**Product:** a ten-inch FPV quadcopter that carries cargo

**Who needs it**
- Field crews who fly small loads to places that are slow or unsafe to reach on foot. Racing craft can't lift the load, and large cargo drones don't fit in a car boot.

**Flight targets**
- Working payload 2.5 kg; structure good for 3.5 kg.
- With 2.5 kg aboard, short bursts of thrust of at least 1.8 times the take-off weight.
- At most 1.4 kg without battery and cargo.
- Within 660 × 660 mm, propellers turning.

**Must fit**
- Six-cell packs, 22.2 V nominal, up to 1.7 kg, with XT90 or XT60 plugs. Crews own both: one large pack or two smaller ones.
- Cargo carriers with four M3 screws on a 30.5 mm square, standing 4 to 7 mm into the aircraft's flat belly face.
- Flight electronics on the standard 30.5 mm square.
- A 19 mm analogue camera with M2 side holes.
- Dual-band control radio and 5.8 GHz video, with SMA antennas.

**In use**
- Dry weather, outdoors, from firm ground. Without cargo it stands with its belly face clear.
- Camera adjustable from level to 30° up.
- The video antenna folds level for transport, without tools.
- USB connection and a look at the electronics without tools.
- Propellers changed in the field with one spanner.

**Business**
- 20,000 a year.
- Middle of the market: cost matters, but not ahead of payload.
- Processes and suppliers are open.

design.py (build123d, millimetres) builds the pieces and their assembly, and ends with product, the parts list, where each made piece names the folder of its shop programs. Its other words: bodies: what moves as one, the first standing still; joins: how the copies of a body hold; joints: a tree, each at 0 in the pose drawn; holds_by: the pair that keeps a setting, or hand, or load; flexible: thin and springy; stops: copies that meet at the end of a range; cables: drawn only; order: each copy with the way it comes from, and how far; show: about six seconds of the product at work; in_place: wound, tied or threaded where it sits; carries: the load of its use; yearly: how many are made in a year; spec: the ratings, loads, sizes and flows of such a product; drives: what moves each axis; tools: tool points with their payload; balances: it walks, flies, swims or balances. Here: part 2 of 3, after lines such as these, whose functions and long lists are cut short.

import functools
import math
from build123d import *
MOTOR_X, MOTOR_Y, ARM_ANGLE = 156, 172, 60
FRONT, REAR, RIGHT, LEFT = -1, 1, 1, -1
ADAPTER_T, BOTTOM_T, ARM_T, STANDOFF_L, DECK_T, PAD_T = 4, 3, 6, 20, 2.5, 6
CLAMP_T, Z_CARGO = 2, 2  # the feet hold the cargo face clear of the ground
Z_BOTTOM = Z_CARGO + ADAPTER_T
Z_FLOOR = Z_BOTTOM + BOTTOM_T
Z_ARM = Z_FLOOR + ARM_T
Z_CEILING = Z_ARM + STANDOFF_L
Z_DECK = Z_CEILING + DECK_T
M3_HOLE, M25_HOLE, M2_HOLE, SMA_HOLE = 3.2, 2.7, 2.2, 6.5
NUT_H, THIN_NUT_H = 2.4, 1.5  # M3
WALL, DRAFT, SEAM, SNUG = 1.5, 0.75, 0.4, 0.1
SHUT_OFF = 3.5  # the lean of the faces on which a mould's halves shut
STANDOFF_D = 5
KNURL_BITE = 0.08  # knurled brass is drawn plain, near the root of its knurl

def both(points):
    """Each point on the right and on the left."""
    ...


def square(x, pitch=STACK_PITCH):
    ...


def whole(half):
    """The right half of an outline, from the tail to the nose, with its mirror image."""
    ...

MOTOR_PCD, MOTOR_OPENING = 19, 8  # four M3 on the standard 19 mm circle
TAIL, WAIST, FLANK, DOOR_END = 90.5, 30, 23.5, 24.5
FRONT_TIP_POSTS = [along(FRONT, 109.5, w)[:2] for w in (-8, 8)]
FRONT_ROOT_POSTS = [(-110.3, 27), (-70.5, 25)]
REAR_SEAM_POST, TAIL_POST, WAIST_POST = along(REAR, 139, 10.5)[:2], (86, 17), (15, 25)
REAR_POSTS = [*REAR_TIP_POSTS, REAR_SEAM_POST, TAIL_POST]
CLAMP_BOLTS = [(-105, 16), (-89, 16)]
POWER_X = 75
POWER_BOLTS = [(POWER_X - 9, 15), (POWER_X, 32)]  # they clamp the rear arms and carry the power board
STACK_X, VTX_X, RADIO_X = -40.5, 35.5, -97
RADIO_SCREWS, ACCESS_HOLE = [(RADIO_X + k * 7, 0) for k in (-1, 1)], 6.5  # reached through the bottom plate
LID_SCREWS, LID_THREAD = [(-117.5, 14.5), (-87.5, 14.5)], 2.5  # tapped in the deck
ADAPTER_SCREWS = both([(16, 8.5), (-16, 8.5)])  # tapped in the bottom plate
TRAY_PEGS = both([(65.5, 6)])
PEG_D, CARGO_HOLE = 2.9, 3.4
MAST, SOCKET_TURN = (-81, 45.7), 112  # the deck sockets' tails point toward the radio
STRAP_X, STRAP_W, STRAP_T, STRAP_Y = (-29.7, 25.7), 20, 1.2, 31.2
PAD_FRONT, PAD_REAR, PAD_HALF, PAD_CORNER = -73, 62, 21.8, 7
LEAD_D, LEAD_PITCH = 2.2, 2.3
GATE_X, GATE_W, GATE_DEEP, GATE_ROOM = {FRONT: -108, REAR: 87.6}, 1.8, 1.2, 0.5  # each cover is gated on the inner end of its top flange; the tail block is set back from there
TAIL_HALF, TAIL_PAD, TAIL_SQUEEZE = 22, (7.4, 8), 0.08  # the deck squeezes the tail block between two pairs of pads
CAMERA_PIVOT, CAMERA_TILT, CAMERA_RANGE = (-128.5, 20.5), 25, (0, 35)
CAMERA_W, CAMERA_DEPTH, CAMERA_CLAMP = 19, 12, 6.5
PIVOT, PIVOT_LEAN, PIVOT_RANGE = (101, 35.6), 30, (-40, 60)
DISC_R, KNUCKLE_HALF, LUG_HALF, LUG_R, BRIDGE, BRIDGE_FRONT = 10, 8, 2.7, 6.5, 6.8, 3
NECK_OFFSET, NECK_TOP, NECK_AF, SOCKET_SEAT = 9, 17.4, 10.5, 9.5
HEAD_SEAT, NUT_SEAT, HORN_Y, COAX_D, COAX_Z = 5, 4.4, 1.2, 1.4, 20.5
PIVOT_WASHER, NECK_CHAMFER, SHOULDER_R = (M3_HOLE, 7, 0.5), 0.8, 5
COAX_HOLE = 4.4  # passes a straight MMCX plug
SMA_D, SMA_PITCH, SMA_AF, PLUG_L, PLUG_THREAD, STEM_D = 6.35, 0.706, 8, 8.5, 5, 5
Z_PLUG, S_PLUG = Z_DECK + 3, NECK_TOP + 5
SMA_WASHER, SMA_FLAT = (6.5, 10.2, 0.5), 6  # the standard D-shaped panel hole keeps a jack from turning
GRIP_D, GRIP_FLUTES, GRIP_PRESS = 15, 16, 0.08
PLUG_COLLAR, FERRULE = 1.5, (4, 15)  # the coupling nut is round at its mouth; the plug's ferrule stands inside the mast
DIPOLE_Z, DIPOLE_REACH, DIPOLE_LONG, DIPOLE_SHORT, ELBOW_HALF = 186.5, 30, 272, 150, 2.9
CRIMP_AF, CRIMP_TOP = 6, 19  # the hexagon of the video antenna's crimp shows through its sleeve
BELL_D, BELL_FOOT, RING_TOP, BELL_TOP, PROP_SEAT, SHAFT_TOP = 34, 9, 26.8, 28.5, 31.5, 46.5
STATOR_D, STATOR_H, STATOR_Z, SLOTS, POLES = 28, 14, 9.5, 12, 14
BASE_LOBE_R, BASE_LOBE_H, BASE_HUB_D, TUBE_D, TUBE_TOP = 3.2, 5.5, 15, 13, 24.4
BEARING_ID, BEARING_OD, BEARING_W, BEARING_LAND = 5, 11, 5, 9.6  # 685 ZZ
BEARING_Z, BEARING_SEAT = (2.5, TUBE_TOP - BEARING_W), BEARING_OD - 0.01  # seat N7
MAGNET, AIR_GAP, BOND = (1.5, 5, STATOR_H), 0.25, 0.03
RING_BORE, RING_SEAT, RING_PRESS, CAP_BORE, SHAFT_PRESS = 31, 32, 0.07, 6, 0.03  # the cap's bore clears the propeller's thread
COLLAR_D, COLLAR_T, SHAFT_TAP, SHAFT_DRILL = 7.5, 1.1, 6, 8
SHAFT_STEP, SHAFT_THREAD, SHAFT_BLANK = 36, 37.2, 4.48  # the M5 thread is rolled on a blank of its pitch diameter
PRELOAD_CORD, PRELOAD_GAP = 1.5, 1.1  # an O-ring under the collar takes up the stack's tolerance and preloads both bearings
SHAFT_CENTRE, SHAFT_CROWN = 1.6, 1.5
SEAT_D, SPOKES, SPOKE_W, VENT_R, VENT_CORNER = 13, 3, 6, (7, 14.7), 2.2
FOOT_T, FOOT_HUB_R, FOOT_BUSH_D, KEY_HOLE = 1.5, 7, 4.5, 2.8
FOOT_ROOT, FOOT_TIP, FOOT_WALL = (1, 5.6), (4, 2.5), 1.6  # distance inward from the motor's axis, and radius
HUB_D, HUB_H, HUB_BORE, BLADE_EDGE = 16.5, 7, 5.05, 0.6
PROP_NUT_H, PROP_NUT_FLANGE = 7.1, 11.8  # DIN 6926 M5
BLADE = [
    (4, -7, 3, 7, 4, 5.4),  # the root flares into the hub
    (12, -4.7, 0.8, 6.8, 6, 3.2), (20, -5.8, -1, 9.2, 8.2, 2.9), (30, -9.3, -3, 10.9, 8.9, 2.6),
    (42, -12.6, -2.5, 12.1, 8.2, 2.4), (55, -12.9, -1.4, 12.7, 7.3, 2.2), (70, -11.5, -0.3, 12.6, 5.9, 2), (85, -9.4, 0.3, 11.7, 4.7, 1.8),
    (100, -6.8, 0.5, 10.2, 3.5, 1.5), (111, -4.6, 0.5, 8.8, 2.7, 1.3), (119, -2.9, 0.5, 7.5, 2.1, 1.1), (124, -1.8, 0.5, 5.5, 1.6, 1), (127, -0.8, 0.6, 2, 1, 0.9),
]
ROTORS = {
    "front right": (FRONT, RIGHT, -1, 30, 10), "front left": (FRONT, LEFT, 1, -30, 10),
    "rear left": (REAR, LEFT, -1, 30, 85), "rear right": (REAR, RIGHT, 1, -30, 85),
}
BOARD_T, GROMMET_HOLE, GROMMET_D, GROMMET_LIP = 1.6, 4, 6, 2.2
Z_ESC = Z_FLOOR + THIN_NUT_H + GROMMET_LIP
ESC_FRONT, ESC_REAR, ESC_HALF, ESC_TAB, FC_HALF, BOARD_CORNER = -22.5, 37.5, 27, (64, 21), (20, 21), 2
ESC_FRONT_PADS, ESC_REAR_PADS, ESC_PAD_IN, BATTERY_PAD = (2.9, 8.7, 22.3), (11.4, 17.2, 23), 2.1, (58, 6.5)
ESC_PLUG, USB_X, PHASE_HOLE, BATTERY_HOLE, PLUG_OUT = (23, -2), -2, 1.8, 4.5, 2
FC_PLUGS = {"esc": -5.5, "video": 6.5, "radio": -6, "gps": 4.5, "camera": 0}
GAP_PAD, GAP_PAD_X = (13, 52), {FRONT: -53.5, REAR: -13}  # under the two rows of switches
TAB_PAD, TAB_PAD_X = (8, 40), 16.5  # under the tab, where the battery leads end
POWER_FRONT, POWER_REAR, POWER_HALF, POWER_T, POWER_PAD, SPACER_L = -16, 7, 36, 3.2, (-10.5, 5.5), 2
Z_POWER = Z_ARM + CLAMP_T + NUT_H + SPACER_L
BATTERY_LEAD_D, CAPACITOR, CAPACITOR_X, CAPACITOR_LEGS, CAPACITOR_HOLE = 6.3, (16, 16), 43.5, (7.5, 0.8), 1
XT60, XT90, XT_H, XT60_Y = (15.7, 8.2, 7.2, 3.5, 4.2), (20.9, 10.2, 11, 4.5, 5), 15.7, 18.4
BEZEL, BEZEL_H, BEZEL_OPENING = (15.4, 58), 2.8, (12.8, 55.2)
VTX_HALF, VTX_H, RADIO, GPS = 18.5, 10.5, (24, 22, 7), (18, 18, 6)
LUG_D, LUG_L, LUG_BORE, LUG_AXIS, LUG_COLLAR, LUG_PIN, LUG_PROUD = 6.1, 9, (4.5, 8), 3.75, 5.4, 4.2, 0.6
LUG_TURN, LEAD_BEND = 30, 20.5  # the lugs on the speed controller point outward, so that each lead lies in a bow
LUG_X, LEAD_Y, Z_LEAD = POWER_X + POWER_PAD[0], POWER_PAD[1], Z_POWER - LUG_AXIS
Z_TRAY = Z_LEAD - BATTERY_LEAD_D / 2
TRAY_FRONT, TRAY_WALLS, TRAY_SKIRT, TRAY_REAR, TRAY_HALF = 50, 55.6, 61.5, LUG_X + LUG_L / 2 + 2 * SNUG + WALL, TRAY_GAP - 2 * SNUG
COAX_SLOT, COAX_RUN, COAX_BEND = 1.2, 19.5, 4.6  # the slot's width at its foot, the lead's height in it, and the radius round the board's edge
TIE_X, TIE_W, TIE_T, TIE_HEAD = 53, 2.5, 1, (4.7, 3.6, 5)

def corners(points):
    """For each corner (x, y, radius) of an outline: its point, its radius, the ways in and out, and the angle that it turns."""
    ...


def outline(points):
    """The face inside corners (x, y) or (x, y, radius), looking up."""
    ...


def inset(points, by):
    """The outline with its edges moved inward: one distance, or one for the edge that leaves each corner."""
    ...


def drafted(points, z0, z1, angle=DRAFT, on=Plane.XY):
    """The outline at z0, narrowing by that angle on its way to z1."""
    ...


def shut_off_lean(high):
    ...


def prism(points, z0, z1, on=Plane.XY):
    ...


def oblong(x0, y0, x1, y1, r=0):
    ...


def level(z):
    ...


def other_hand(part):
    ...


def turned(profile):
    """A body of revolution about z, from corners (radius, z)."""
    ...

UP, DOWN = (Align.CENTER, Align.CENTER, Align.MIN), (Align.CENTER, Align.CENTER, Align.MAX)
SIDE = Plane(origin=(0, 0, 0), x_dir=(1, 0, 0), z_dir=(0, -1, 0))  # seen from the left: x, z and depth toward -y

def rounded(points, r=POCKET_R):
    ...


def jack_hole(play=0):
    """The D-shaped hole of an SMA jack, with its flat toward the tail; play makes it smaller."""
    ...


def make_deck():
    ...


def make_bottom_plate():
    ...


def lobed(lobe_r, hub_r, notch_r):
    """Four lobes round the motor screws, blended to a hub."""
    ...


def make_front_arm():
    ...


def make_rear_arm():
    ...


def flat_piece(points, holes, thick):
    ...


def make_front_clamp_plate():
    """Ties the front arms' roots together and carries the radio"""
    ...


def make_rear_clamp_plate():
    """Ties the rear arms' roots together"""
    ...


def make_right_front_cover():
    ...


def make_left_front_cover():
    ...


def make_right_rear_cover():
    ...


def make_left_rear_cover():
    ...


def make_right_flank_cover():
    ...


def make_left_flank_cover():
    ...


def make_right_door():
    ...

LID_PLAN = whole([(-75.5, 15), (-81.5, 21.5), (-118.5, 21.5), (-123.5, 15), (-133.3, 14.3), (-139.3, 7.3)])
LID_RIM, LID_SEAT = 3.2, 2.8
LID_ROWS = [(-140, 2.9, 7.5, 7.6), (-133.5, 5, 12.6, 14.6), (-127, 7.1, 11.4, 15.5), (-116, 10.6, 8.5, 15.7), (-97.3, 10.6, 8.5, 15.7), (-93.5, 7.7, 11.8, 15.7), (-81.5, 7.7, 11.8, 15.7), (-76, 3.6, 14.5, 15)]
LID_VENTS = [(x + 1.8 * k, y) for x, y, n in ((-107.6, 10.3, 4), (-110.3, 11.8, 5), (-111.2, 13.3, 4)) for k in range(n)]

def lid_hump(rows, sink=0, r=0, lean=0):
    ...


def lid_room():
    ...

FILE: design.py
@functools.cache
def make_lid():
    slope = Plane(origin=(LID_ROWS[3][0], 0, LID_ROWS[3][1]), x_dir=(LID_ROWS[3][0] - LID_ROWS[0][0], 0, LID_ROWS[3][1] - LID_ROWS[0][1]), y_dir=(0, 1, 0))
    room = lid_room()
    with BuildPart() as lid:
        add(lid_hump(LID_ROWS))
        add(prism(oblong(-124, -25, -70, 25), 0, LID_RIM))
        add(drafted(LID_PLAN, 0, 13, 3), mode=Mode.INTERSECT)
        add(drafted(whole([(-3.2, 5.4, 1), (-16.5, 10.2, 1.5), (-21.2, 5.6, 1.5)]), -0.3, 1.5, 42, slope))
        add(drafted(oblong(-112.6, -5.3, -101.2, 5.3, 1.5), LID_ROWS[3][1] - 0.2, LID_ROWS[3][1] + 1.2, 50))
        for side in (RIGHT, LEFT):
            add(drafted([(x, side * y, 0.8) for x, y in ((-109, 16.2), (-92.5, 16.2), (-95, 19.8), (-111.5, 19.8))], LID_RIM, LID_RIM - 0.5, 30), mode=Mode.SUBTRACT)
        add(room, mode=Mode.SUBTRACT)
        with Locations([(*p, LID_SEAT) for p in both(LID_SCREWS)]):
            Cone(2.6, 2.8, 8, align=UP, mode=Mode.SUBTRACT)
            Cone(M25_HOLE / 2, M25_HOLE / 2 + 0.1, LID_SEAT, align=DOWN, mode=Mode.SUBTRACT)
        with Locations(both(LID_VENTS)):
            Cone(0.42, 0.58, 12, align=UP, mode=Mode.SUBTRACT)
    return lid.part


# ---------------------------------------------------------------- tail

def about_pivot(o, s, joint):
    """A point of the knuckle, o aft of its axis and s along the antenna, as (x, z) at that joint angle."""
    a = math.radians(PIVOT_LEAN + joint)
    return PIVOT[0] + o * math.cos(a) + s * math.sin(a), PIVOT[1] - o * math.sin(a) + s * math.cos(a)


def tail_pins():
    """The standoffs' holes and the hole for the coaxial lead."""
    posts = [Solid.make_cylinder(STANDOFF_D / 2 + SNUG, 60, Plane((*p, Z_ARM - 1))) for p in both([TAIL_POST])]
    return posts, Solid.make_cylinder(COAX_HOLE / 2, 40, Plane((TAIL + 1, 0, COAX_Z), z_dir=(-1, 0, 0)))


@functools.cache
def make_tail_block():
    x, z = PIVOT
    channel = [(TAIL, Z_ARM), (TAIL, Z_CEILING), (TAIL - 8.3, Z_CEILING), (TAIL - 8.3, Z_CEILING - 2.2), (TAIL - 1.9, Z_CEILING - 2.2), (TAIL - 1.9, Z_ARM + 2.2), (TAIL - 8.3, Z_ARM + 2.2), (TAIL - 8.3, Z_ARM)]
    back = SIDE.offset(-HORN_Y)
    posts, coax = tail_pins()
    with BuildPart() as block:
        add(drafted(channel, 0, TAIL_HALF + HORN_Y, 0.6, back))
        add(drafted(channel, 0, HORN_Y - TAIL_HALF, 0.6, back))
        add(prism([(TAIL - 1, -13), (TAIL - 1, 13), (TAIL - 2, 13), (TAIL - 4, HORN_Y), (TAIL - 2, -13)], Z_ARM + 1, Z_CEILING - 1))  # the web thickens behind the lug
        for side in (RIGHT, LEFT):  # room for the rear covers' gates
            add(prism(oblong(TAIL - 10, side * (TAIL_HALF - GATE_ROOM), GATE_X[REAR] + GATE_W / 2, side * (TAIL_HALF + 1)), Z_CEILING - 3, Z_CEILING), mode=Mode.SUBTRACT)
        with Locations([(*p, z) for p in both([TAIL_POST]) for z in (Z_ARM + 0.5 - TAIL_SQUEEZE / 2, Z_CEILING - 0.5 + TAIL_SQUEEZE / 2)]):
            Box(*TAIL_PAD, 1)
        with BuildSketch(SIDE):  # the lug, with the step that ends the fold forward
            with Locations(PIVOT):
                Circle(DISC_R - 0.3)
            Polygon(*(about_pivot(o, s, PIVOT_RANGE[0]) for o, s in ((-15, 15), (BRIDGE_FRONT, 15), (BRIDGE_FRONT, 0))), (x, z - LUG_R), (x - 15, z - LUG_R), align=None, mode=Mode.INTERSECT)
            with Locations(PIVOT):
                Circle(LUG_R)
            Polygon((TAIL - 1, z - LUG_R - 2.5), (x - 3, z - LUG_R + 1), (x - 3, Z_CEILING - 0.3), (TAIL - 1, Z_CEILING - 0.3), align=None)
        extrude(amount=LUG_HALF, both=True)
        add(prism([about_pivot(9.5, BRIDGE, PIVOT_RANGE[1]), about_pivot(5, BRIDGE, PIVOT_RANGE[1]), (x + 3, z - 3), (x - 2, z - 3), (x + 2, z - 9.5)], -HORN_Y, -LUG_HALF, SIDE))  # ends the fold aft
        with Locations(SIDE.location * Pos(*PIVOT)):
            Cylinder(M3_HOLE / 2, 2 * KNUCKLE_HALF, mode=Mode.SUBTRACT)
            with PolarLocations(4.4, 6):  # cored
                Cylinder(0.9, 2 * KNUCKLE_HALF, mode=Mode.SUBTRACT)
            with PolarLocations(7.4, 4, 105, 140):
                Cylinder(1, 2 * KNUCKLE_HALF, mode=Mode.SUBTRACT)
        add([*posts, coax], mode=Mode.SUBTRACT)
    return block.part


def knuckle_gap():
    """The gap between the two discs, which opens by the draft of its slide."""
    def half(s):
        return LUG_HALF + (DISC_R - 1 - s) * math.tan(math.radians(0.55))

    wedge = prism([(side * half(s), s) for side, s in ((LEFT, DISC_R + 1), (LEFT, -25), (RIGHT, -25), (RIGHT, DISC_R + 1))], -20, 20, Plane.YZ)
    return wedge - prism(oblong(BRIDGE_FRONT, BRIDGE, 30, 30), -5, 5, SIDE)


def knuckle_bore():
    way, seat = COAX_HOLE / 2, (SMA_D - KNURL_BITE) / 2
    return turned([(0, BRIDGE - 1), (way, BRIDGE - 1), (way, SOCKET_SEAT), (seat, SOCKET_SEAT), (seat, NECK_TOP + 1), (0, NECK_TOP + 1)]).moved(Pos(NECK_OFFSET, 0, 0))


@functools.cache
def make_knuckle():
    """About the pivot, with the antenna along z."""
    gap, bore = knuckle_gap(), knuckle_bore()
    with BuildSketch() as disc:
        Circle(DISC_R)
        add(outline([(0, 0), (DISC_R, 0), (DISC_R, DISC_R, SHOULDER_R), (0, DISC_R)]))
    with BuildSketch() as slots:
        Circle(8.6)
        Circle(7, mode=Mode.SUBTRACT)
        for turn in (30, 120):
            Rectangle(20, 1.4, turn, mode=Mode.SUBTRACT)
    with BuildPart() as knuckle:
        extrude(SIDE * disc.sketch, KNUCKLE_HALF, both=True, taper=1)
        fillet([e for f in knuckle.faces().filter_by(Axis.Y) for e in f.edges()], 0.6)
        add(prism(hexagon(NECK_AF, NECK_OFFSET, 1.5), BRIDGE, NECK_TOP))
        chamfer(knuckle.faces().sort_by(Axis.Z)[-1].edges(), NECK_CHAMFER)
        add([gap, bore], mode=Mode.SUBTRACT)
        for face in (SIDE.offset(KNUCKLE_HALF), SIDE.offset(3 - KNUCKLE_HALF)):
            extrude(face * slots.sketch, -3, mode=Mode.SUBTRACT)
        with Locations(SIDE):
            Cylinder(M3_HOLE / 2, 2 * KNUCKLE_HALF, mode=Mode.SUBTRACT)
        with Locations(SIDE.offset(HEAD_SEAT)):
            Cone(3.7, 4.1, KNUCKLE_HALF - HEAD_SEAT, align=UP, mode=Mode.SUBTRACT)
        with BuildSketch(SIDE.offset(-NUT_SEAT)):  # holds the nut
            RegularPolygon(2.8, 6, major_radius=False)
        extrude(amount=NUT_SEAT - KNUCKLE_HALF, mode=Mode.SUBTRACT)
    return knuckle.part


HOOK_W, HOOK_T, HOOK_BARB, HOOK_ROOT, HOOK_SLIT, HOOK_CATCH = 3.6, 1, 0.5, 1.8, 1, DECK_T + 0.25
SOCKET_LEAD_IN = 0.4  # inside hooks and skirts, which come down over the sockets


def hook_half(z):
    """Half a hook's width at that height: it widens toward its root, with the steel that forms its barb"""
    return HOOK_W / 2 + shut_off_lean(z + HOOK_CATCH)


def hook_slits():
    """They free each hook up to its root, which keeps its strain to 3 % as it passes the deck"""
    d, root = BEZEL_OPENING[1] / 2 - SNUG, hook_half(HOOK_ROOT)
    return [drafted(oblong(k * root, side * (d - HOOK_T), k * (root + HOOK_SLIT), side * d), HOOK_ROOT, 0, -SHUT_OFF) for side in (RIGHT, LEFT) for k in (-1, 1)]


def make_socket_frame():
    """The bezel round the three battery sockets. It snaps into the loose deck; once that is on, the XT60s stand behind its hooks and lock them."""
    a, b = BEZEL[0] / 2, BEZEL[1] / 2
    c, d = BEZEL_OPENING[0] / 2 - SNUG, BEZEL_OPENING[1] / 2 - SNUG
    rim = whole([(a, b - 2.5), (a - 2.5, b), (2.5 - a, b), (-a, b - 2.5)])
    hook = [(d - HOOK_T, 0.5), (d, 0.5), (d, -HOOK_CATCH), (d + HOOK_BARB + SNUG, -HOOK_CATCH), (d + HOOK_BARB + SNUG, -HOOK_CATCH - 0.5), (d - 0.1, -HOOK_CATCH - 2.2), (d - HOOK_T + SOCKET_LEAD_IN, -HOOK_CATCH - 2.2), (d - HOOK_T, -HOOK_CATCH - 1.2)]
    skirt = [(c - 1, 0), (c, 0), (c, 0.3 - DECK_T), (c - 1 + SOCKET_LEAD_IN, 0.3 - DECK_T), (c - 1, 1.3 - DECK_T)]
    slits, taper = hook_slits(), prism([(k * hook_half(z), z) for k, z in ((-1, -6), (1, -6), (1, 1), (-1, 1))], -b, b, SIDE)
    with BuildPart() as frame:
        add([prism(rim, 0, 1), drafted(rim, 1, BEZEL_H, 25)])
        for side in (RIGHT, LEFT):
            add(prism([(side * x, z) for x, z in skirt], 4 - d, d - 4, SIDE))
            add(prism(oblong(-HOOK_W / 2 - HOOK_SLIT, side * d, HOOK_W / 2 + HOOK_SLIT, side * (b + 1)), 0, BEZEL_H), mode=Mode.SUBTRACT)
            add(prism([(side * y, z) for y, z in hook], -HOOK_W, HOOK_W, Plane.YZ) & taper)
        with BuildSketch():
            Rectangle(XT90[1] + SEAM, XT90[0] + SEAM)
            Rectangle(XT60[1] + SEAM, 2 * (d - HOOK_T))
        extrude(amount=BEZEL_H, mode=Mode.SUBTRACT)
        add(slits, mode=Mode.SUBTRACT)
    return frame.part


def hexagon(flats, x=0, r=0):
    return [(x + flats / math.sqrt(3) * math.cos(k * math.pi / 3), flats / math.sqrt(3) * math.sin(k * math.pi / 3), r) for k in range(6)]


def coupling_nut(tight=0):
    """The outside of an SMA plug's coupling nut, or a seat for it: that is tight on the hexagon, and clears the collar."""
    return prism(hexagon(SMA_AF - tight), PLUG_COLLAR, PLUG_L) + Solid.make_cylinder((SMA_AF - SEAM) / 2 + (SNUG if tight else 0), PLUG_COLLAR)


def make_finger_nut():
    """The ribbed grip. It is pressed onto the finished antenna's plug from the mouth, up to the hexagon's corners"""
    seat, lead_in = coupling_nut(GRIP_PRESS), drafted(hexagon(SMA_AF + 2 * LEAD_IN), PLUG_L, PLUG_L - 1, 25)
    with BuildPart() as nut:
        add(turned([(0, 0), (GRIP_D / 2, 0), (GRIP_D / 2 - 0.15, PLUG_L - 1), (GRIP_D / 2 - 1, PLUG_L), (0, PLUG_L)]))
        with PolarLocations(GRIP_D / 2 + 0.1, GRIP_FLUTES):
            Cone(0.7, 0.85, PLUG_L, align=UP, mode=Mode.SUBTRACT)
        add([seat, lead_in], mode=Mode.SUBTRACT)
        with Locations((0, 0, PLUG_L)):
            with PolarLocations(4.6, 3, 30):
                Box(2.2, 3, 2.5, align=DOWN, mode=Mode.SUBTRACT)
    return nut.part


# ---------------------------------------------------------------- underside

ADAPTER_HALF, ADAPTER_SEAT, ADAPTER_NOTCH, INSERT_D, INSERT_HEAD = 21, 2, (11, 16.5), 4, (5.5, 0.6)
ADAPTER_BUSH_D, ADAPTER_CORES = FOOT_BUSH_D, ((13.3, 20, 3), (15.5, 7, 7))  # each pair of pockets: distance from the middle, length, width


def insert_seat(bore=0, tight=KNURL_BITE):
    """The hole for a headed insert, which the load draws onto its head."""
    r, head, z = (INSERT_D - tight) / 2, (INSERT_HEAD[0] + tight) / 2, ADAPTER_T - INSERT_HEAD[1]
    return turned([(bore / 2, 0), (r, 0), (r, z), (head, z), (head, ADAPTER_T), (bore / 2, ADAPTER_T)])


def make_cargo_insert():
    with BuildPart() as insert:
        add(insert_seat(3, 0))
    return insert.part


def adapter_cores():
    """The pockets in the face that lies against the plate."""
    (y, long, wide), (x, across, deep) = ADAPTER_CORES
    plans = [plan for k in (-1, 1) for plan in (oblong(-long / 2, k * y - wide / 2, long / 2, k * y + wide / 2, 1), oblong(k * x - deep / 2, -across / 2, k * x + deep / 2, across / 2, 1))]
    return [drafted(plan, ADAPTER_T, ADAPTER_SEAT, 2) for plan in plans]


def make_cargo_adapter():
    """A plain face with four M3 inserts on the 30.5 mm square. The cargo's screws may stand 4 to 7 mm into it, through the inserts and into holes in the bottom plate.
    Steel bushes take the clamp of its own screws, and two notches pass the doors' clips"""
    a, (x, y), cores = ADAPTER_HALF, ADAPTER_NOTCH, adapter_cores()
    with BuildPart() as adapter:
        add(drafted(whole([(a, a, 5), (x, a, 1.5), (x, y, 1), (-x, y, 1), (-x, a, 1.5), (-a, a, 5)]), ADAPTER_T, 0, 3))
        add(drafted(oblong(-10, -10, 10, 10, 4), 0, ADAPTER_T, 5), mode=Mode.SUBTRACT)
        with Locations(ADAPTER_SCREWS):
            Cone(3.15, 3.05, ADAPTER_SEAT, align=UP, mode=Mode.SUBTRACT)
            Cylinder(ADAPTER_BUSH_D / 2, ADAPTER_T, align=UP, mode=Mode.SUBTRACT)
        add(cores, mode=Mode.SUBTRACT)
        with Locations(square(0)):
            add(insert_seat(), mode=Mode.SUBTRACT)
    return adapter.part


def make_lead_tray():
    """It stands on two pegs between the rear arms' roots, and the power board shuts it in. Each bare lug lies in a cell of its own, the video lead is wedged
    in the slot between the cells, and a tie round the nose clamps the battery leads on their insulation"""
    under, top, waist, slot = Z_TRAY - WALL, Z_POWER - SNUG, LEAD_Y + BATTERY_LEAD_D / 2, COAX_SLOT / 2
    toe = TIE_X - TIE_W / 2 - 2 * SNUG
    floor = whole([(TRAY_REAR, TRAY_HALF, 1), (TRAY_WALLS - 1, TRAY_HALF), (TRAY_WALLS - 1, waist), (toe, waist), (toe, TRAY_HALF), (TRAY_FRONT, TRAY_HALF)])
    with BuildPart() as tray:
        add(prism(floor, under, Z_TRAY))
        add(drafted(oblong(TRAY_WALLS, -TRAY_HALF, TRAY_REAR, TRAY_HALF, 1), Z_TRAY, top))
        add(drafted(oblong(TRAY_FRONT, -slot - WALL, TRAY_WALLS + 1, slot + WALL), Z_TRAY, Z_LEAD + 1))
        add(drafted(oblong(TRAY_FRONT - 1, -slot, TRAY_REAR + 1, slot), Z_TRAY, top, -DRAFT), mode=Mode.SUBTRACT)
        for side in (RIGHT, LEFT):
            add(drafted(oblong(TRAY_FRONT - 1, side * (slot + WALL), TRAY_REAR - WALL, side * (TRAY_HALF - WALL), 0.5), Z_TRAY, top, -DRAFT), mode=Mode.SUBTRACT)
            add(drafted(oblong(TRAY_SKIRT, side * (TRAY_HALF - WALL), TRAY_REAR - 1, side * TRAY_HALF), under, Z_FLOOR))
        with Locations([(*peg, under) for peg in TRAY_PEGS]):
            Cone(PEG_D / 2 - 0.05, PEG_D / 2 + 0.1, under - Z_BOTTOM - 0.5, align=DOWN)
        chamfer(tray.edges().group_by(Axis.Z)[0], LEAD_IN)
    return tray.part


def foot_cone(wall=0):
    """The leaning cone of a foot, or with a wall its hollow."""
    ends = ((FOOT_ROOT, 0), (FOOT_TIP, wall - Z_FLOOR))
    return Solid.make_loft([Wire.make_circle(r - wall, Plane((s, 0, z))) for (s, r), z in ends], ruled=True)


def make_foot():
    """Its top lies on z = 0, under the motor pad. Steel bushes take the motor screws' clamp, and a key reaches the shaft screw through the cone's side"""
    flange = lobed(3.3, FOOT_HUB_R, 3)
    with BuildPart() as foot:
        add(foot_cone())
        fillet(foot.edges().sort_by(Axis.Z)[0], 0.8)
        extrude(flange, FOOT_T, dir=(0, 0, -1))
        add(foot_cone(FOOT_WALL), mode=Mode.SUBTRACT)
        Cylinder(KEY_HOLE / 2, Z_FLOOR, align=DOWN, mode=Mode.SUBTRACT)
        with PolarLocations(MOTOR_PCD / 2, 4, 45):
            Cylinder(FOOT_BUSH_D / 2, FOOT_T, align=DOWN, mode=Mode.SUBTRACT)
    return foot.part


# ---------------------------------------------------------------- motor and propeller; z = 0 on the arm

def base_lobes():
    return lobed(BASE_LOBE_R, BASE_HUB_D / 2 + 0.3, 2.5)


def make_motor_base():
    lobes = base_lobes()
    with BuildPart() as base:
        extrude(lobes, BASE_LOBE_H, dir=(0, 0, 1))
        Cylinder(BASE_HUB_D / 2, STATOR_Z, align=UP)
        Cylinder(TUBE_D / 2 - BOND, TUBE_TOP, align=UP)
        chamfer(base.edges().sort_by(Axis.Z)[-1], LEAD_IN)
        Cylinder(BEARING_LAND / 2, TUBE_TOP, align=UP, mode=Mode.SUBTRACT)
        Cylinder(BEARING_SEAT / 2, BEARING_Z[0] + BEARING_W, align=UP, mode=Mode.SUBTRACT)
        with Locations((0, 0, BEARING_Z[1])):
            Cylinder(BEARING_SEAT / 2, BEARING_W, align=UP, mode=Mode.SUBTRACT)
        chamfer([e for e in base.edges().filter_by(GeomType.CIRCLE) if abs(e.radius - BEARING_SEAT / 2) < 1e-6 and not 1 < e.center().Z < TUBE_TOP - 1], LEAD_IN)
        with PolarLocations(MOTOR_PCD / 2, 4, 45):
            Cylinder(1.5, BASE_LOBE_H, align=UP, mode=Mode.SUBTRACT)
    return base.part


SKIRT_R, SKIRT_Z, BELL_BEVEL, LEAD_IN = 14.9, STATOR_Z + STATOR_H + 0.1, 1.5, 0.3
COLLAR_Z = TUBE_TOP + PRELOAD_GAP
CAP_Z = COLLAR_Z + COLLAR_T


def bell_vents():
    with BuildSketch() as vents:
        Circle(VENT_R[1])
        Circle(VENT_R[0], mode=Mode.SUBTRACT)
        with PolarLocations(BELL_D / 4, SPOKES):
            Rectangle(BELL_D / 2, SPOKE_W, mode=Mode.SUBTRACT)
        fillet(vents.vertices(), VENT_CORNER)
    return vents.sketch


def make_bell_cap():
    """The finished bell is balanced with putty inside the skirt, which is left out"""
    seat, vents = (RING_SEAT + RING_PRESS) / 2, bell_vents()
    with BuildPart() as cap:
        add(turned([(0, CAP_Z), (SKIRT_R, CAP_Z), (SKIRT_R, SKIRT_Z), (seat - LEAD_IN, SKIRT_Z), (seat, SKIRT_Z + LEAD_IN), (seat, RING_TOP),
                    (BELL_D / 2, RING_TOP), (BELL_D / 2, BELL_TOP - BELL_BEVEL), (BELL_D / 2 - BELL_BEVEL, BELL_TOP), (SEAT_D / 2, BELL_TOP), (SEAT_D / 2, PROP_SEAT), (0, PROP_SEAT)]))
        Cylinder(CAP_BORE / 2, PROP_SEAT, align=UP, mode=Mode.SUBTRACT)
        chamfer(cap.edges().filter_by(GeomType.CIRCLE).group_by(SortBy.RADIUS)[0].sort_by(Axis.Z)[0], LEAD_IN)
        extrude(level(BELL_TOP) * vents, BELL_TOP - CAP_Z, dir=(0, 0, -1), mode=Mode.SUBTRACT)
    return cap.part


MAGNET_R = STATOR_D / 2 + AIR_GAP


def magnet_seats():
    """The section of the broach: a flat seat for each magnet, with a rib between two."""
    out, half = MAGNET_R + MAGNET[0] + BOND, MAGNET[1] / 2 + 0.05
    seat = [(out - 0.7, -half), (out, -half), (out, half), (out - 0.7, half)]
    return [tuple(Vector(p).rotate(Axis.Z, 360 * k / POLES))[:2] for k in range(POLES) for p in seat]


def make_flux_ring():
    with BuildPart() as ring:
        add(turned([(RING_BORE / 2, BELL_FOOT), (BELL_D / 2 - LEAD_IN, BELL_FOOT), (BELL_D / 2, BELL_FOOT + LEAD_IN), (BELL_D / 2, RING_TOP), (RING_SEAT / 2, RING_TOP),
                    (RING_SEAT / 2, STATOR_Z + STATOR_H), (RING_BORE / 2, STATOR_Z + STATOR_H)]))
        add(prism(magnet_seats(), BELL_FOOT, RING_TOP), mode=Mode.SUBTRACT)
    return ring.part

def make_motor_shaft():
    r, seat, z = BEARING_ID / 2, (CAP_BORE + SHAFT_PRESS) / 2, BEARING_Z[0]
    with BuildPart() as shaft:
        add(turned([(0, z + SHAFT_DRILL + 0.45), (1.25, z + SHAFT_DRILL), (1.25, z + SHAFT_TAP), (1.5, z + SHAFT_TAP), (1.5, z), (r - LEAD_IN, z), (r, z + LEAD_IN), (r, COLLAR_Z), (COLLAR_D / 2, COLLAR_Z),
                    (COLLAR_D / 2, CAP_Z), (seat, CAP_Z), (seat, PROP_SEAT - 2 * LEAD_IN), (r, PROP_SEAT - 0.1), (r, SHAFT_STEP), (SHAFT_BLANK / 2, SHAFT_STEP + LEAD_IN), (SHAFT_BLANK / 2, SHAFT_THREAD),
                    (r, SHAFT_THREAD), (r, SHAFT_TOP, SHAFT_CROWN), (SHAFT_CENTRE / 2, SHAFT_TOP), (0, SHAFT_TOP - SHAFT_CENTRE * math.sqrt(3) / 2)]))
    return shaft.part


INNER_RING_D, BALL_CIRCLE, BALL_D = 6.9, 8, 1.6


def make_bearing_inner_ring():
    with BuildPart() as inner:
        add(ring(BEARING_ID, INNER_RING_D, BEARING_W))
        with Locations((0, 0, BEARING_W / 2)):
            Torus(BALL_CIRCLE / 2, BALL_D / 2 + 0.02, mode=Mode.SUBTRACT)
    return inner.part


def make_bearing_outer_ring():
    """With its two shields, which lie below its faces, and its balls drawn as one ring"""
    a, b, c = INNER_RING_D / 2 + 0.2, BEARING_LAND / 2 - 0.2, BEARING_OD / 2
    with BuildPart() as outer:
        add(turned([(a, 0.3), (b, 0.3), (b, 0), (c, 0), (c, BEARING_W), (b, BEARING_W), (b, BEARING_W - 0.3), (a, BEARING_W - 0.3)]))
        with Locations((0, 0, BEARING_W / 2)):
            Torus(BALL_CIRCLE / 2, BALL_D / 2)
    return outer.part


def make_preload_ring():
    with BuildPart() as o_ring:
        Torus((BEARING_ID + PRELOAD_CORD) / 2, PRELOAD_CORD / 2)
    return o_ring.part


TOOTH_W, COIL_W, COIL_R, COIL_END = 2, 4.2, (8.4, 12.7), 1.9


def make_stator_core():
    with BuildPart() as core:
        with BuildSketch(level(STATOR_Z)):
            Circle(STATOR_D / 2)
            Circle(STATOR_D / 2 - 1, mode=Mode.SUBTRACT)
            with PolarLocations(STATOR_D / 2, SLOTS, 180 / SLOTS):
                Rectangle(4, 1.5, mode=Mode.SUBTRACT)
            with PolarLocations(10.4, SLOTS):
                Rectangle(5.8, TOOTH_W)
            Circle(COIL_R[0] - 0.3)
            Circle(TUBE_D / 2, mode=Mode.SUBTRACT)
        extrude(amount=STATOR_H)
    return core.part


def make_stator_winding():
    with BuildPart() as coil:
        with BuildSketch(Plane.YZ.offset(COIL_R[0])):
            with Locations((0, STATOR_Z + STATOR_H / 2)):
                RectangleRounded(COIL_W, STATOR_H + 2 * COIL_END, 1.7)
                Rectangle(TOOTH_W, STATOR_H, mode=Mode.SUBTRACT)
        extrude(amount=COIL_R[1] - COIL_R[0])
    with BuildPart() as winding:
        with PolarLocations(0, SLOTS):
            add(coil.part)
        add(turned(oblong(COIL_R[0] + 0.6, STATOR_Z - COIL_END - 0.6, COIL_R[0] + 2.6, STATOR_Z - COIL_END + 0.6)))  # the links from coil to coil
    return winding.part


def make_magnet():
    with BuildPart() as magnet:
        Box(*MAGNET, align=(Align.MIN, Align.CENTER, Align.MIN))
    return magnet.part


SLEEVE = (Vector(16, 0, 4.6), Vector(27, 0, 2.7))  # its middle line, along the arm


def make_lead_sleeve():
    with BuildPart() as sleeve:
        with BuildSketch(Plane(SLEEVE[0], x_dir=(0, 1, 0), z_dir=SLEEVE[1] - SLEEVE[0])):
            SlotCenterToCenter(2 * LEAD_PITCH, LEAD_D + 1.4)
            SlotCenterToCenter(2 * LEAD_PITCH, LEAD_D + 0.2, mode=Mode.SUBTRACT)
        extrude(amount=(SLEEVE[1] - SLEEVE[0]).length)
    return sleeve.part


def blade_line(row, skin):
    """Points across the blade from trailing to leading edge: on its back (skin 1), its face (-1) or its mean line (0)."""
    r, y0, z0, y1, z1, thick = row
    stretch = math.hypot(y1 - y0, z1 - z0) / (y1 - y0)
    points = []
    for t, full in ((0, 0), (0.2, 0.42), (0.45, 0.85), (0.7, 1), (0.9, 0.68), (1, 0)):
        camber = 0.14 * (y1 - y0) * t * (1 - t) * min(r / 40, 1)
        points.append(Vector(r, y0 + t * (y1 - y0), z0 + t * (z1 - z0) + camber + skin * (BLADE_EDGE + (thick * stretch - BLADE_EDGE) * full) / 2))
    return points


@functools.cache
def make_ccw_propeller():
    sections = []
    for row in BLADE:
        back, face = blade_line(row, 1), blade_line(row, -1)
        sections.append(Wire([Edge.make_spline(back), Edge.make_line(back[-1], face[-1]), Edge.make_spline(face[::-1]), Edge.make_line(face[0], back[0])]))
    blade = Solid.make_loft(sections)
    with BuildPart() as propeller:
        add(turned([(0, 0), (HUB_D / 2 - 0.05, 0, 0.5), (HUB_D / 2, HUB_H / 2), (HUB_D / 2 - 0.05, HUB_H, 0.8), (0, HUB_H)]))
        with PolarLocations(0, 2):
            add(blade)
        Cylinder(HUB_BORE / 2, HUB_H, align=UP, mode=Mode.SUBTRACT)
        with PolarLocations(5, 6):  # the hub is cored from below
            Cone(1.1, 0.9, HUB_H - 2, align=UP, mode=Mode.SUBTRACT)
    return propeller.part


def make_cw_propeller():
    return other_hand(make_ccw_propeller())


# ---------------------------------------------------------------- boards, bare

ESC_OUTLINE = rounded(whole([ESC_TAB, (ESC_REAR, ESC_TAB[1]), (ESC_REAR, ESC_HALF), (ESC_FRONT, ESC_HALF)]), BOARD_CORNER)
FC_OUTLINE = oblong(-FC_HALF[0], -FC_HALF[1], *FC_HALF, BOARD_CORNER)
POWER_OUTLINE = whole([(POWER_REAR, POWER_HALF, 2), (-5, POWER_HALF, 2), (-8, 26, 2), (-13.5, 17.5, 2), (POWER_FRONT, 11, 2)])
PHASE_PADS = {FRONT: [(ESC_FRONT + ESC_PAD_IN, y) for y in ESC_FRONT_PADS], REAR: [(ESC_REAR - ESC_PAD_IN, y) for y in ESC_REAR_PADS]}
POWER_HOLES = both([(x - POWER_X, y) for x, y in POWER_BOLTS])
CAPACITOR_PINS = [(CAPACITOR_X + k * CAPACITOR_LEGS[0] / 2, 0) for k in (1, -1)]
XT60_PINS, XT90_PINS = both([(0, XT60_Y + k * XT60[2] / 2) for k in (-1, 1)]), both([(0, XT90[2] / 2)])


def make_speed_controller():
    return flat_piece(ESC_OUTLINE, [(GROMMET_HOLE, square(0)), (PHASE_HOLE, both([*PHASE_PADS[FRONT], *PHASE_PADS[REAR]])), (BATTERY_HOLE, both([BATTERY_PAD])), (CAPACITOR_HOLE, CAPACITOR_PINS)], BOARD_T)


def make_flight_controller():
    return flat_piece(FC_OUTLINE, [(GROMMET_HOLE, square(0))], BOARD_T)


def make_power_board():
    return flat_piece(POWER_OUTLINE, [(M3_HOLE, POWER_HOLES), (XT60[4] + 0.2, XT60_PINS), (XT90[4] + 0.2, XT90_PINS), (BATTERY_HOLE, both([POWER_PAD]))], POWER_T)


# ---------------------------------------------------------------- bought parts

def ring(inside, outside, height):
    with BuildPart() as part:
        Cylinder(outside / 2, height, align=UP)
        Cylinder(inside / 2, height, align=UP, mode=Mode.SUBTRACT)
    return part.part


def make_screw(d, length):
    """ISO 7380 button head for M2.5 and M3, ISO 4762 cap head for M2."""
    head, high, key = {2: (3.8, 2, 1.5), 2.5: (4.7, 1.4, 1.5), 3: (5.7, 1.65, 2)}[d]
    crown = [(head / 2, high - 0.2), (head / 2 - 0.2, high)] if d == 2 else [(head / 2, 0.25), (0.36 * head, 0.8 * high, 1.2), (0.22 * head, high)]
    with BuildPart() as screw:
        add(turned([(0, -length), (0.38 * d, -length), (d / 2, 0.12 * d - length), (d / 2, 0), (head / 2, 0), *crown, (0, high)]))
        with BuildSketch(level(high)):
            RegularPolygon(key / 2, 6, major_radius=False)
        extrude(amount=-0.6 * high, mode=Mode.SUBTRACT)
    return screw.part


def make_tapping_screw(d=2.9, length=9.5):
    with BuildPart() as screw:
        add(turned([(0, -length), (0.3, -length), (d / 2, 2.3 - length), (d / 2, 0), (2.75, 0), (2.75, 1.4), (1.8, 2.4), (0, 2.4)]))
        with Locations((0, 0, 2.4)):
            for turn in (0, 90):
                Box(2.8, 0.6, 1.4, (0, 0, turn), align=DOWN, mode=Mode.SUBTRACT)
    return screw.part


def make_nut(d, flats, thick, height=None, flange=None):
    """A hexagon nut; with height it has a nylon ring's collar, with flange a washer face."""
    with BuildPart() as nut:
        with BuildSketch():
            RegularPolygon(flats / 2, 6, major_radius=False)
        extrude(amount=thick)
        if height:
            add(turned([(0, thick), (0.475 * flats, thick), (0.475 * flats, height, 0.15 * flats), (0, height)]))
        if flange:
            add(turned([(0, 0), (flange / 2, 0), (flange / 2, 0.8), (flats / 2 - 0.2, 1.6), (0, 1.6)]))
        Cylinder(d / 2, height or thick, align=UP, mode=Mode.SUBTRACT)
    return nut.part


def make_lug(board):
    """A crimp barrel, open toward x, on a pin that is soldered through a board of that thickness; its collar bears on z = 0."""
    with BuildPart() as lug:
        Cylinder(LUG_COLLAR / 2, LUG_AXIS, align=UP)
        Cylinder(LUG_PIN / 2, board + LUG_PROUD, align=DOWN)
        chamfer(lug.edges().sort_by(Axis.Z)[0], LEAD_IN)
        with Locations(Plane.YZ.offset(LUG_L / 2) * Pos(0, LUG_AXIS)):
            Cylinder(LUG_D / 2, LUG_L, align=DOWN)
            Cylinder(LUG_BORE[0] / 2, LUG_BORE[1], align=DOWN, mode=Mode.SUBTRACT)
    return lug.part


def make_lead_tie():
    """Drawn tight round the tray's nose and both leads, with its tail cut off."""
    r, half = BATTERY_LEAD_D / 2, LEAD_Y + BATTERY_LEAD_D / 2
    bundle = [(-half, Z_TRAY - WALL, SNUG), (half, Z_TRAY - WALL, SNUG), (half, Z_LEAD + r, r), (-half, Z_LEAD + r, r)]
    with BuildPart() as tie:
        with BuildSketch(Plane.YZ):
            add(outline(inset(bundle, -TIE_T)))
            add(outline(bundle), mode=Mode.SUBTRACT)
        extrude(amount=TIE_W / 2, both=True)
        with Locations((0, half + TIE_T / 2, Z_TRAY + SEAM)):
            Box(*TIE_HEAD, align=(Align.CENTER, Align.MIN, Align.MIN))
    return tie.part


def make_grommet(bore, hole, outside, lip, panel):
    """The panel lies on z = 0."""
    with BuildPart() as grommet:
        add(turned([(bore / 2, -lip), (outside / 2, -lip), (outside / 2, 0), (hole / 2, 0), (hole / 2, panel), (outside / 2, panel), (outside / 2, panel + lip), (bore / 2, panel + lip)]))
    return grommet.part


def make_battery_socket(size):
    """A male XT plug standing on its board; both kinds have the XT60's height"""
    long, wide, pitch, pin, tail = size
    with BuildPart() as socket:
        Box(wide, long, XT_H, align=UP)
        add(prism(whole([(wide / 2 - 0.7, long / 2 - 0.7, 0.5), (0.7 - wide / 2, long / 2 - 0.7, 0.5)]), XT_H - 8, XT_H), mode=Mode.SUBTRACT)
        if size == XT60:
            with Locations([(k * (wide / 2 - 0.7), 0, 0) for k in (-1, 1)]):
                Box(1.6, 1.2, XT_H - 2, align=UP)  # key ribs
        with Locations(both([(0, pitch / 2)])):
            Cylinder(pin / 2, XT_H - 1.5, align=UP)
            Cylinder(tail / 2, POWER_T + 0.6, align=DOWN)
        with Locations([(*p, XT_H) for p in both([(0, pitch / 2)])]):
            Cylinder(pin / 4, 5, align=DOWN, mode=Mode.SUBTRACT)
    return socket.part


def make_capacitor():
    """It stands on z = 0."""
    with BuildPart() as capacitor:
        Cylinder(CAPACITOR[0] / 2, CAPACITOR[1], align=UP)
        fillet(capacitor.edges().filter_by(GeomType.CIRCLE), 0.8)
        with GridLocations(CAPACITOR_LEGS[0], 0, 2, 1):
            Cylinder(CAPACITOR_LEGS[1] / 2, BOARD_T + 0.8, align=DOWN)
    return capacitor.part


def make_gap_pad(end):
    """It leads the switches' heat into the bottom plate, and so into the arms in the rotors' wash. Drawn squeezed, without the switches' dents"""
    with BuildPart() as pad:
        with BuildSketch():
            with Locations((GAP_PAD_X[end], 0)):
                RectangleRounded(*GAP_PAD, 1)
            if end == FRONT:
                with Locations(square(STACK_X)[:2]):
                    Circle(GROMMET_D / 2 + 0.3, mode=Mode.SUBTRACT)
        extrude(amount=Z_ESC - Z_FLOOR)
    return pad.part


def make_tab_pad():
    """It carries the speed controller's tab, insulates the lugs' pins from the bottom plate and shuts two of the cargo screws' holes. Drawn squeezed"""
    with BuildPart() as pad:
        with BuildSketch():
            RectangleRounded(*TAB_PAD, 1)
        extrude(amount=Z_ESC - Z_FLOOR)
    return pad.part


VTX_CASE, VTX_FAN, VTX_TAP = 5, 20, 4.5
VTX_PLUG, VTX_PLUG_SIZE = Vector(VTX_HALF + 2, 10, -2.6), 4


def make_video_transmitter():
    """Its metal case lies flat under z = 0, on thermal paste; a fan sits among the fins."""
    with BuildPart() as vtx:
        add(prism(oblong(-VTX_HALF, -VTX_HALF, VTX_HALF, VTX_HALF, 3), -VTX_CASE, 0))
        with Locations((0, 0, -VTX_CASE)):
            with GridLocations(0, 3, 1, 12):
                Box(2 * VTX_HALF - 10, 1.2, VTX_H - VTX_CASE, align=DOWN)
            Cylinder(VTX_FAN / 2 + 0.5, VTX_H - VTX_CASE, align=DOWN, mode=Mode.SUBTRACT)
            Cylinder(VTX_FAN / 4, VTX_H - VTX_CASE, align=DOWN)
        with Locations((0, 0, 2 - VTX_H)):
            with PolarLocations(VTX_FAN / 3, 7):
                Box(VTX_FAN / 3, 0.6, 4, (40, 0, 0))
        with Locations(VTX_PLUG):
            Box(VTX_PLUG_SIZE, VTX_PLUG_SIZE, VTX_PLUG_SIZE)  # angled MMCX socket on the rear edge, away from the fan
        with Locations((-VTX_HALF, 10, -3)):
            Box(3, 9, 3)  # seven-way JST SH socket
        with Locations(square(0)):
            Cylinder(1.5, VTX_TAP, align=DOWN, mode=Mode.SUBTRACT)
    return vtx.part


def make_radio():
    with BuildPart() as radio:
        add(prism(oblong(-RADIO[0] / 2, -RADIO[1] / 2, RADIO[0] / 2, RADIO[1] / 2, 2), 0, RADIO[2]))
        with Locations([(*p, RADIO[2]) for p in both([(6, 7)])]):
            Cylinder(1.5, 2.6, align=UP)  # U.FL plugs
        with Locations((RADIO[0] / 2, FC_PLUGS["radio"], 4.5)):
            Box(3, 6, 3)  # JST SH socket
        with Locations([(x - RADIO_X, y) for x, y in RADIO_SCREWS]):
            Cylinder(1.5, 5, align=UP, mode=Mode.SUBTRACT)
    return radio.part


def make_satellite_receiver():
    with BuildPart() as gps:
        Box(GPS[0], GPS[1], 2.5, align=UP)
        Box(15, 15, GPS[2], align=UP)  # ceramic patch
        with Locations((GPS[0] / 2, 0, 0)):
            Box(2, 8, 4, align=UP)  # JST SH socket
    return gps.part


LENS_FRONT, LENS_D, BARREL_D = 24.5, 17.5, 12.4
LOOKING = Plane(origin=(0, 0, 0), x_dir=(0, 1, 0), z_dir=(-1, 0, 0))


def make_camera():
    """About its pivot, looking along -x."""
    with BuildPart() as camera:
        add(prism(oblong(-CAMERA_DEPTH / 2, -CAMERA_W / 2, CAMERA_DEPTH / 2, CAMERA_W / 2, 2), -CAMERA_W / 2, CAMERA_W / 2, SIDE))
        add(LOOKING * turned([(0, 5), (BARREL_D / 2, 5), (BARREL_D / 2, 16.3), (LENS_D / 2, 20), (LENS_D / 2, LENS_FRONT - 1), (LENS_D / 2 - 0.8, LENS_FRONT), (6.8, LENS_FRONT), (6.3, LENS_FRONT - 1.5), (0, LENS_FRONT - 1.5)]))
        with Locations(LOOKING.offset(LENS_FRONT)):
            with PolarLocations(LENS_D / 2 - 1, 8):
                Box(3.5, 2.6, 1.6, mode=Mode.SUBTRACT)
        with Locations((CAMERA_DEPTH / 2, 0, 4)):
            Box(3, 6, 3)  # plug
        with Locations(SIDE.offset(CAMERA_W / 2), SIDE.offset(4.5 - CAMERA_W / 2)):
            with Locations((0, 0), (0, -CAMERA_CLAMP)):
                Cylinder(1, 4.5, align=DOWN, mode=Mode.SUBTRACT)
    return camera.part


def make_lens_glass():
    with BuildPart() as glass:
        add(LOOKING * turned([(0, LENS_FRONT - 1.5), (6, LENS_FRONT - 1.5), (6, LENS_FRONT - 1.2), (3, LENS_FRONT + 0.1, 12), (0, LENS_FRONT + 0.1)]))
    return glass.part


def make_deck_socket():
    """SMA bulkhead jack with an angled tail along x; its flange bears on z = 0."""
    shank = jack_hole(SMA_HOLE - SMA_D)
    with BuildPart() as socket:
        with BuildSketch():
            RegularPolygon(SMA_AF / 2, 6, major_radius=False)
        extrude(amount=-2)
        extrude(shank, Z_PLUG + PLUG_THREAD - Z_CEILING, dir=(0, 0, 1))
        Box(5.5, 5.5, 8, align=DOWN)
        with Locations(Plane.YZ * Pos(0, -5.5)):
            Cylinder(1.6, 7, align=UP)
    return socket.part


def make_pivot_socket():
    """SMA jack with a knurled shank; its flange bears on z = 0."""
    with BuildPart() as socket:
        with BuildSketch():
            RegularPolygon(SMA_AF / 2, 6, major_radius=False)
        extrude(amount=2)
        Cylinder(SMA_D / 2, S_PLUG + PLUG_THREAD - NECK_TOP, align=UP)
        Cylinder(SMA_D / 2, NECK_TOP - SOCKET_SEAT - 0.5, align=DOWN)
    return socket.part


def make_antenna_plug():
    """Each antenna is bought with its plug on: the mast's semi-rigid coaxial line is soldered in the ferrule, and its jacket covers that.
    The coupling nut, which turns on the plug's body until it is tight, is drawn in one with it"""
    body = coupling_nut()
    with BuildPart() as plug:
        add(body)
        Cylinder(SMA_D / 2, PLUG_THREAD, align=UP, mode=Mode.SUBTRACT)
        add(ferrule())
    return plug.part


def ferrule():
    return Solid.make_cylinder(FERRULE[0] / 2, FERRULE[1], level(PLUG_L))


def make_dipole(length):
    """Mast, elbow and dipole; z = 0 at the mouth of its plug."""
    x, z = DIPOLE_REACH, DIPOLE_Z - Z_PLUG
    upper = [(15.5, 3.2), (21, 5.5), (25, 5.5), (x - 3.6, 7), (x - 3.6, 11.5), (x - 1.8, 14), (x + 1.8, 14), (x + 3.6, 11.5)]
    elbow = [(-3.2, z - 20.5), (-3.2, z + 3.2, 18.2), *[(a, z + b) for a, b in upper], *[(a, z - b) for a, b in upper[::-1]], (3.2, z - 3.2, 12), (3.2, z - 20.5)]
    boss = [(x - 8, z), (x - 2, z - 6), (x + 2.7, z - 3), (x + 2.7, z + 3), (x - 2, z + 6)]  # the faceted swell over the feed point
    tip = length / 2
    cap = [(1.4, tip - 15), (2.2, tip - 14), *[p for k in (9.5, 7.5, 5.5) for p in ((2.2, tip - k - 0.3), (1.95, tip - k), (2.2, tip - k + 0.3))], (2.2, tip, 1), (0, tip)]
    with BuildPart() as dipole:
        add(prism(elbow, -ELBOW_HALF, ELBOW_HALF, SIDE))
        chamfer([e for f in dipole.faces().filter_by(Axis.Y) for e in f.edges()], 0.8)
        add([drafted(boss, side * ELBOW_HALF, side * (ELBOW_HALF + 0.7), 70, SIDE) for side in (RIGHT, LEFT)])
        with Locations((0, 0, PLUG_L)):
            Cylinder(STEM_D / 2, z - 20 - PLUG_L, align=UP)
        add(ferrule(), mode=Mode.SUBTRACT)
        with Locations((x, 0, z)):
            add(turned([*cap, *[(r, -h, *rest) for r, h, *rest in cap[::-1]]]))
    return dipole.part


def make_video_antenna():
    """Stem and radome; z = 0 at the mouth of its plug."""
    neck, under, top = 173.5 - S_PLUG, 182.3 - S_PLUG, 197.8 - S_PLUG
    with BuildPart() as antenna:
        add(turned([(0, PLUG_L), (2.8, PLUG_L), (2.8, 26), (2.3, 28), (2.3, neck), (2.8, neck), (2.8, under - 1),
                    (16.7, under, 3.5), (14, top, 4), (8, top, 4), (6, top - 1, 4), (0, top - 1)]))
        add([prism(hexagon(CRIMP_AF, r=0.8), PLUG_L, CRIMP_TOP), drafted(hexagon(CRIMP_AF, r=0.8), CRIMP_TOP, CRIMP_TOP + 2, 20)])
        add(ferrule(), mode=Mode.SUBTRACT)
        for k in range(6):
            add(prism([(2, neck), (3.6, neck), (4.6, under - 3, 5), (11.5, under - 0.3), (2, under)], -0.6, 0.6, SIDE).rotate(Axis.Z, 60 * k + 15))
    return antenna.part


# The open loops of the straps, (y, z, bend radius): up the right side to the ring, and up the left side to the ring
Z_STRAP = Z_DECK + PAD_T + STRAP_T / 2 + 0.3
STRAP_LOOPS = [
    ([(58, 37, 12), (62, 58, 25), (47, 80, 22), (20, 84, 40)], [(-59.5, 35, 13), (-59.5, 73, 18), (-26, 87, 30)], 85.6),
    ([(58, 37, 12), (62, 58, 25), (45, 81.5, 20)], [(-52, 34, 11), (-61, 51, 18), (-43, 76, 25), (-22, 81.7, 40)], 81.7),
]
RING_Y, RING_GAP, RING_WIRE = 1.5, 8, 1.6


def strap_band(points, thick, x0, x1):
    """A band of that thickness along an open line of corners."""
    return prism([*side_line(points, thick / 2), *side_line(points, -thick / 2)[::-1]], x0, x1, Plane.YZ)


def side_line(points, by):
    moved = []
    for k, (at, r, come, go, turn) in enumerate(corners(points)):
        if k in (0, len(points) - 1):
            come, turn = go if k == 0 else come, 0
        p = at + come.rotate(Axis.Z, 90 + math.degrees(turn) / 2) * (by / math.cos(turn / 2))
        moved.append((p.X, p.Y, r and r - math.copysign(1, turn) * by))
    return moved


def make_strap(loop):
    right, left, top = loop
    down = [(PAD_HALF + 1.2, Z_STRAP, 3), (STRAP_Y, Z_DECK + 1.8, 2), (STRAP_Y, Z_CEILING - 1.6, 1.4)]
    ends = [(RING_Y + k * RING_GAP / 2, top) for k in (1, -1)]
    under = [(-y, z, r) for y, z, r in down]
    laps = [tuple(Vector(under[-1][:2]) + (Vector(left[0][:2]) - Vector(under[-1][:2])).normalized() * run)[:2] for run in (6, 7)]
    webbing = [ends[0], *right[::-1], *down[::-1], *under, laps[1]]
    folded = [laps[0], *left, ends[1]]
    bare = [tuple(Vector(ends[1]) + (Vector(left[-1][:2]) - Vector(ends[1])).normalized() * run)[:2] for run in (1, 14)]
    ribbed = ((webbing, STRAP_T + 0.6), (side_line(folded, -STRAP_T), 0.6), (bare, 2 * STRAP_T + 0.6))
    with BuildPart() as strap:
        add([strap_band(webbing, STRAP_T, -STRAP_W / 2, STRAP_W / 2), strap_band(folded, 2 * STRAP_T, -STRAP_W / 2, STRAP_W / 2)])  # the hook-and-loop end is folded back
        for line, thick in ribbed:  # six woven ribs, wherever the hook-and-loop leaves the webbing bare
            add([strap_band(line, thick, 3 * k - 8.3, 3 * k - 6.7) for k in range(6)])
        with Locations([Plane.YZ * Pos(*p) for p in ends]):
            Cylinder(RING_WIRE / 2 + STRAP_T, STRAP_W)
            Cylinder(RING_WIRE / 2, STRAP_W, mode=Mode.SUBTRACT)
    return strap.part


def make_strap_ring():
    with BuildPart() as loop:
        path = outline(oblong(-STRAP_W / 2 - 3.3, -RING_GAP / 2, STRAP_W / 2 + 3.3, RING_GAP / 2, 3.2)).outer_wire()
        with BuildSketch(Plane.YZ):
            with Locations((RING_GAP / 2, 0)):
                Circle(RING_WIRE / 2)
        sweep(path=path)
    return loop.part


# ---------------------------------------------------------------- where the copies stand

OVER = Rot(180, 0, 0)
CAMERA_AT = Location((CAMERA_PIVOT[0], 0, CAMERA_PIVOT[1]), (0, CAMERA_TILT, 0))
KNUCKLE_AT = Location((PIVOT[0], 0, PIVOT[1]), (0, PIVOT_LEAN, 0))
POSTS = both([*FRONT_TIP_POSTS, *FRONT_ROOT_POSTS, *REAR_POSTS, WAIST_POST])
MOTOR_HOLES = PolarLocations(MOTOR_PCD / 2, 4, 45).locations
MAST_PLUGS = [Location((*p, Z_PLUG)) for p in both([MAST])]
PLUGS = [*MAST_PLUGS, KNUCKLE_AT * Pos(NECK_OFFSET, 0, S_PLUG)]


def at(points, z, turn=Location()):
    return [Pos(*p, z) * turn for p in points]


def motors(z=0, turn=Location(), phase=None):
    """A place on each motor's axis: x inward along the arm, or along the blades (phase 0) or a spoke (phase 1)."""
    return [Location((end * MOTOR_X, side * MOTOR_Y, Z_ARM + z), (0, 0, -side * (90 + end * (90 - ARM_ANGLE)) if phase is None else angles[phase])) * turn
            for end, side, _, *angles in ROTORS.values()]


def speed_lug_at(side):
    return Location((STACK_X + BATTERY_PAD[0], side * BATTERY_PAD[1], Z_ESC + BOARD_T), (0, 0, side * LUG_TURN))


def strap_ring_at(k):
    return Location((STRAP_X[k], RING_Y, STRAP_LOOPS[k][2]))


if __name__ == "__main__":
    m3 = {length: make_screw(3, length) for length in (5, 6, 8, 12, 14, 16, 22, 25)}
    front_arm, rear_arm, foot, foot_bush, standoff = make_front_arm(), make_rear_arm(), make_foot(), ring(M3_HOLE, FOOT_BUSH_D, FOOT_T), ring(3, STANDOFF_D, STANDOFF_L)
    base, core, winding, cap, flux_ring, magnet, shaft = make_motor_base(), make_stator_core(), make_stator_winding(), make_bell_cap(), make_flux_ring(), make_magnet(), make_motor_shaft()
    inner_ring, outer_ring, o_ring, shim, sleeve = make_bearing_inner_ring(), make_bearing_outer_ring(), make_preload_ring(), ring(3, 6, 1), make_lead_sleeve()
    cheek_screw, board_spacer, adapter_bush = make_tapping_screw(), ring(M3_HOLE, 6, SPACER_L), ring(M3_HOLE, ADAPTER_BUSH_D, ADAPTER_T - ADAPTER_SEAT)
    power_lug, speed_lug = make_lug(POWER_T), make_lug(BOARD_T)
    cw, ccw, propeller_nut = make_cw_propeller(), make_ccw_propeller(), make_nut(5, 8, 4.4, PROP_NUT_H, PROP_NUT_FLANGE)
    nut, thin_nut, locknut, insert = make_nut(3, 5.5, NUT_H), make_nut(3, 5.5, THIN_NUT_H), make_nut(3, 5.5, NUT_H, 4), make_cargo_insert()
    lid_screw, camera_screws, spacer, grommet, xt60 = make_screw(LID_THREAD, 6), make_screw(2, 6), ring(M3_HOLE, 6, ARM_T), make_grommet(3, GROMMET_HOLE, GROMMET_D, GROMMET_LIP, BOARD_T), make_battery_socket(XT60)
    deck_socket, lock_washer, socket_nut, plug, finger_nut, strap_ring = make_deck_socket(), ring(*SMA_WASHER), make_nut(SMA_D, SMA_AF, 2), make_antenna_plug(), make_finger_nut(), make_strap_ring()
    assembly = Compound(children=[
        Pos(0, 0, Z_BOTTOM) * make_bottom_plate(),  # Bottom plate-1
        Pos(0, 0, Z_CEILING) * make_deck(),  # Deck-1
        *[Pos(0, 0, Z_FLOOR + ARM_T / 2) * turn * front_arm for turn in (Location(), OVER)],  # Front arm
        *[Pos(0, 0, Z_FLOOR + ARM_T / 2) * turn * rear_arm for turn in (Location(), OVER)],  # Rear arm
        Pos(0, 0, Z_ARM) * make_front_clamp_plate(),  # Front clamp plate-1
        Pos(0, 0, Z_ARM) * make_rear_clamp_plate(),  # Rear clamp plate-1
        *[p * m3[16] for p in at(both(CLAMP_BOLTS), Z_BOTTOM, OVER)],  # Clamp bolt
        *[p * locknut for p in at(both(CLAMP_BOLTS), Z_ARM + CLAMP_T)],  # Clamp locknut
        *[p * nut for p in at(both(POWER_BOLTS), Z_ARM + CLAMP_T)],  # Clamp nut
        *[p * standoff for p in at(POSTS, Z_ARM)],  # Standoff
        *[p * m3[12] for p in at(POSTS[:4], Z_FLOOR, OVER)],  # Shoulder bolt
        *[p * m3[16] for p in at(POSTS[4:], Z_BOTTOM, OVER)],  # Frame bolt
        *[p * m3[8] for p in at(POSTS, Z_DECK)],  # Deck screw
        Pos(0, 0, Z_CARGO) * make_cargo_adapter(),  # Cargo adapter-1
        *[p * insert for p in at(square(0), Z_CARGO)],  # Cargo insert
        *[p * adapter_bush for p in at(ADAPTER_SCREWS, Z_CARGO + ADAPTER_SEAT)],  # Adapter bush
        *[p * m3[5] for p in at(ADAPTER_SCREWS, Z_CARGO + ADAPTER_SEAT, OVER)],  # Adapter screw
        Location() * make_right_front_cover(),  # Right front cover-1
        Location() * make_left_front_cover(),  # Left front cover-1
        Location() * make_right_rear_cover(),  # Right rear cover-1
        Location() * make_left_rear_cover(),  # Left rear cover-1
        Location() * make_right_flank_cover(),  # Right flank cover-1
        Location() * make_left_flank_cover(),  # Left flank cover-1
        Location() * make_right_door(),  # Right door-1
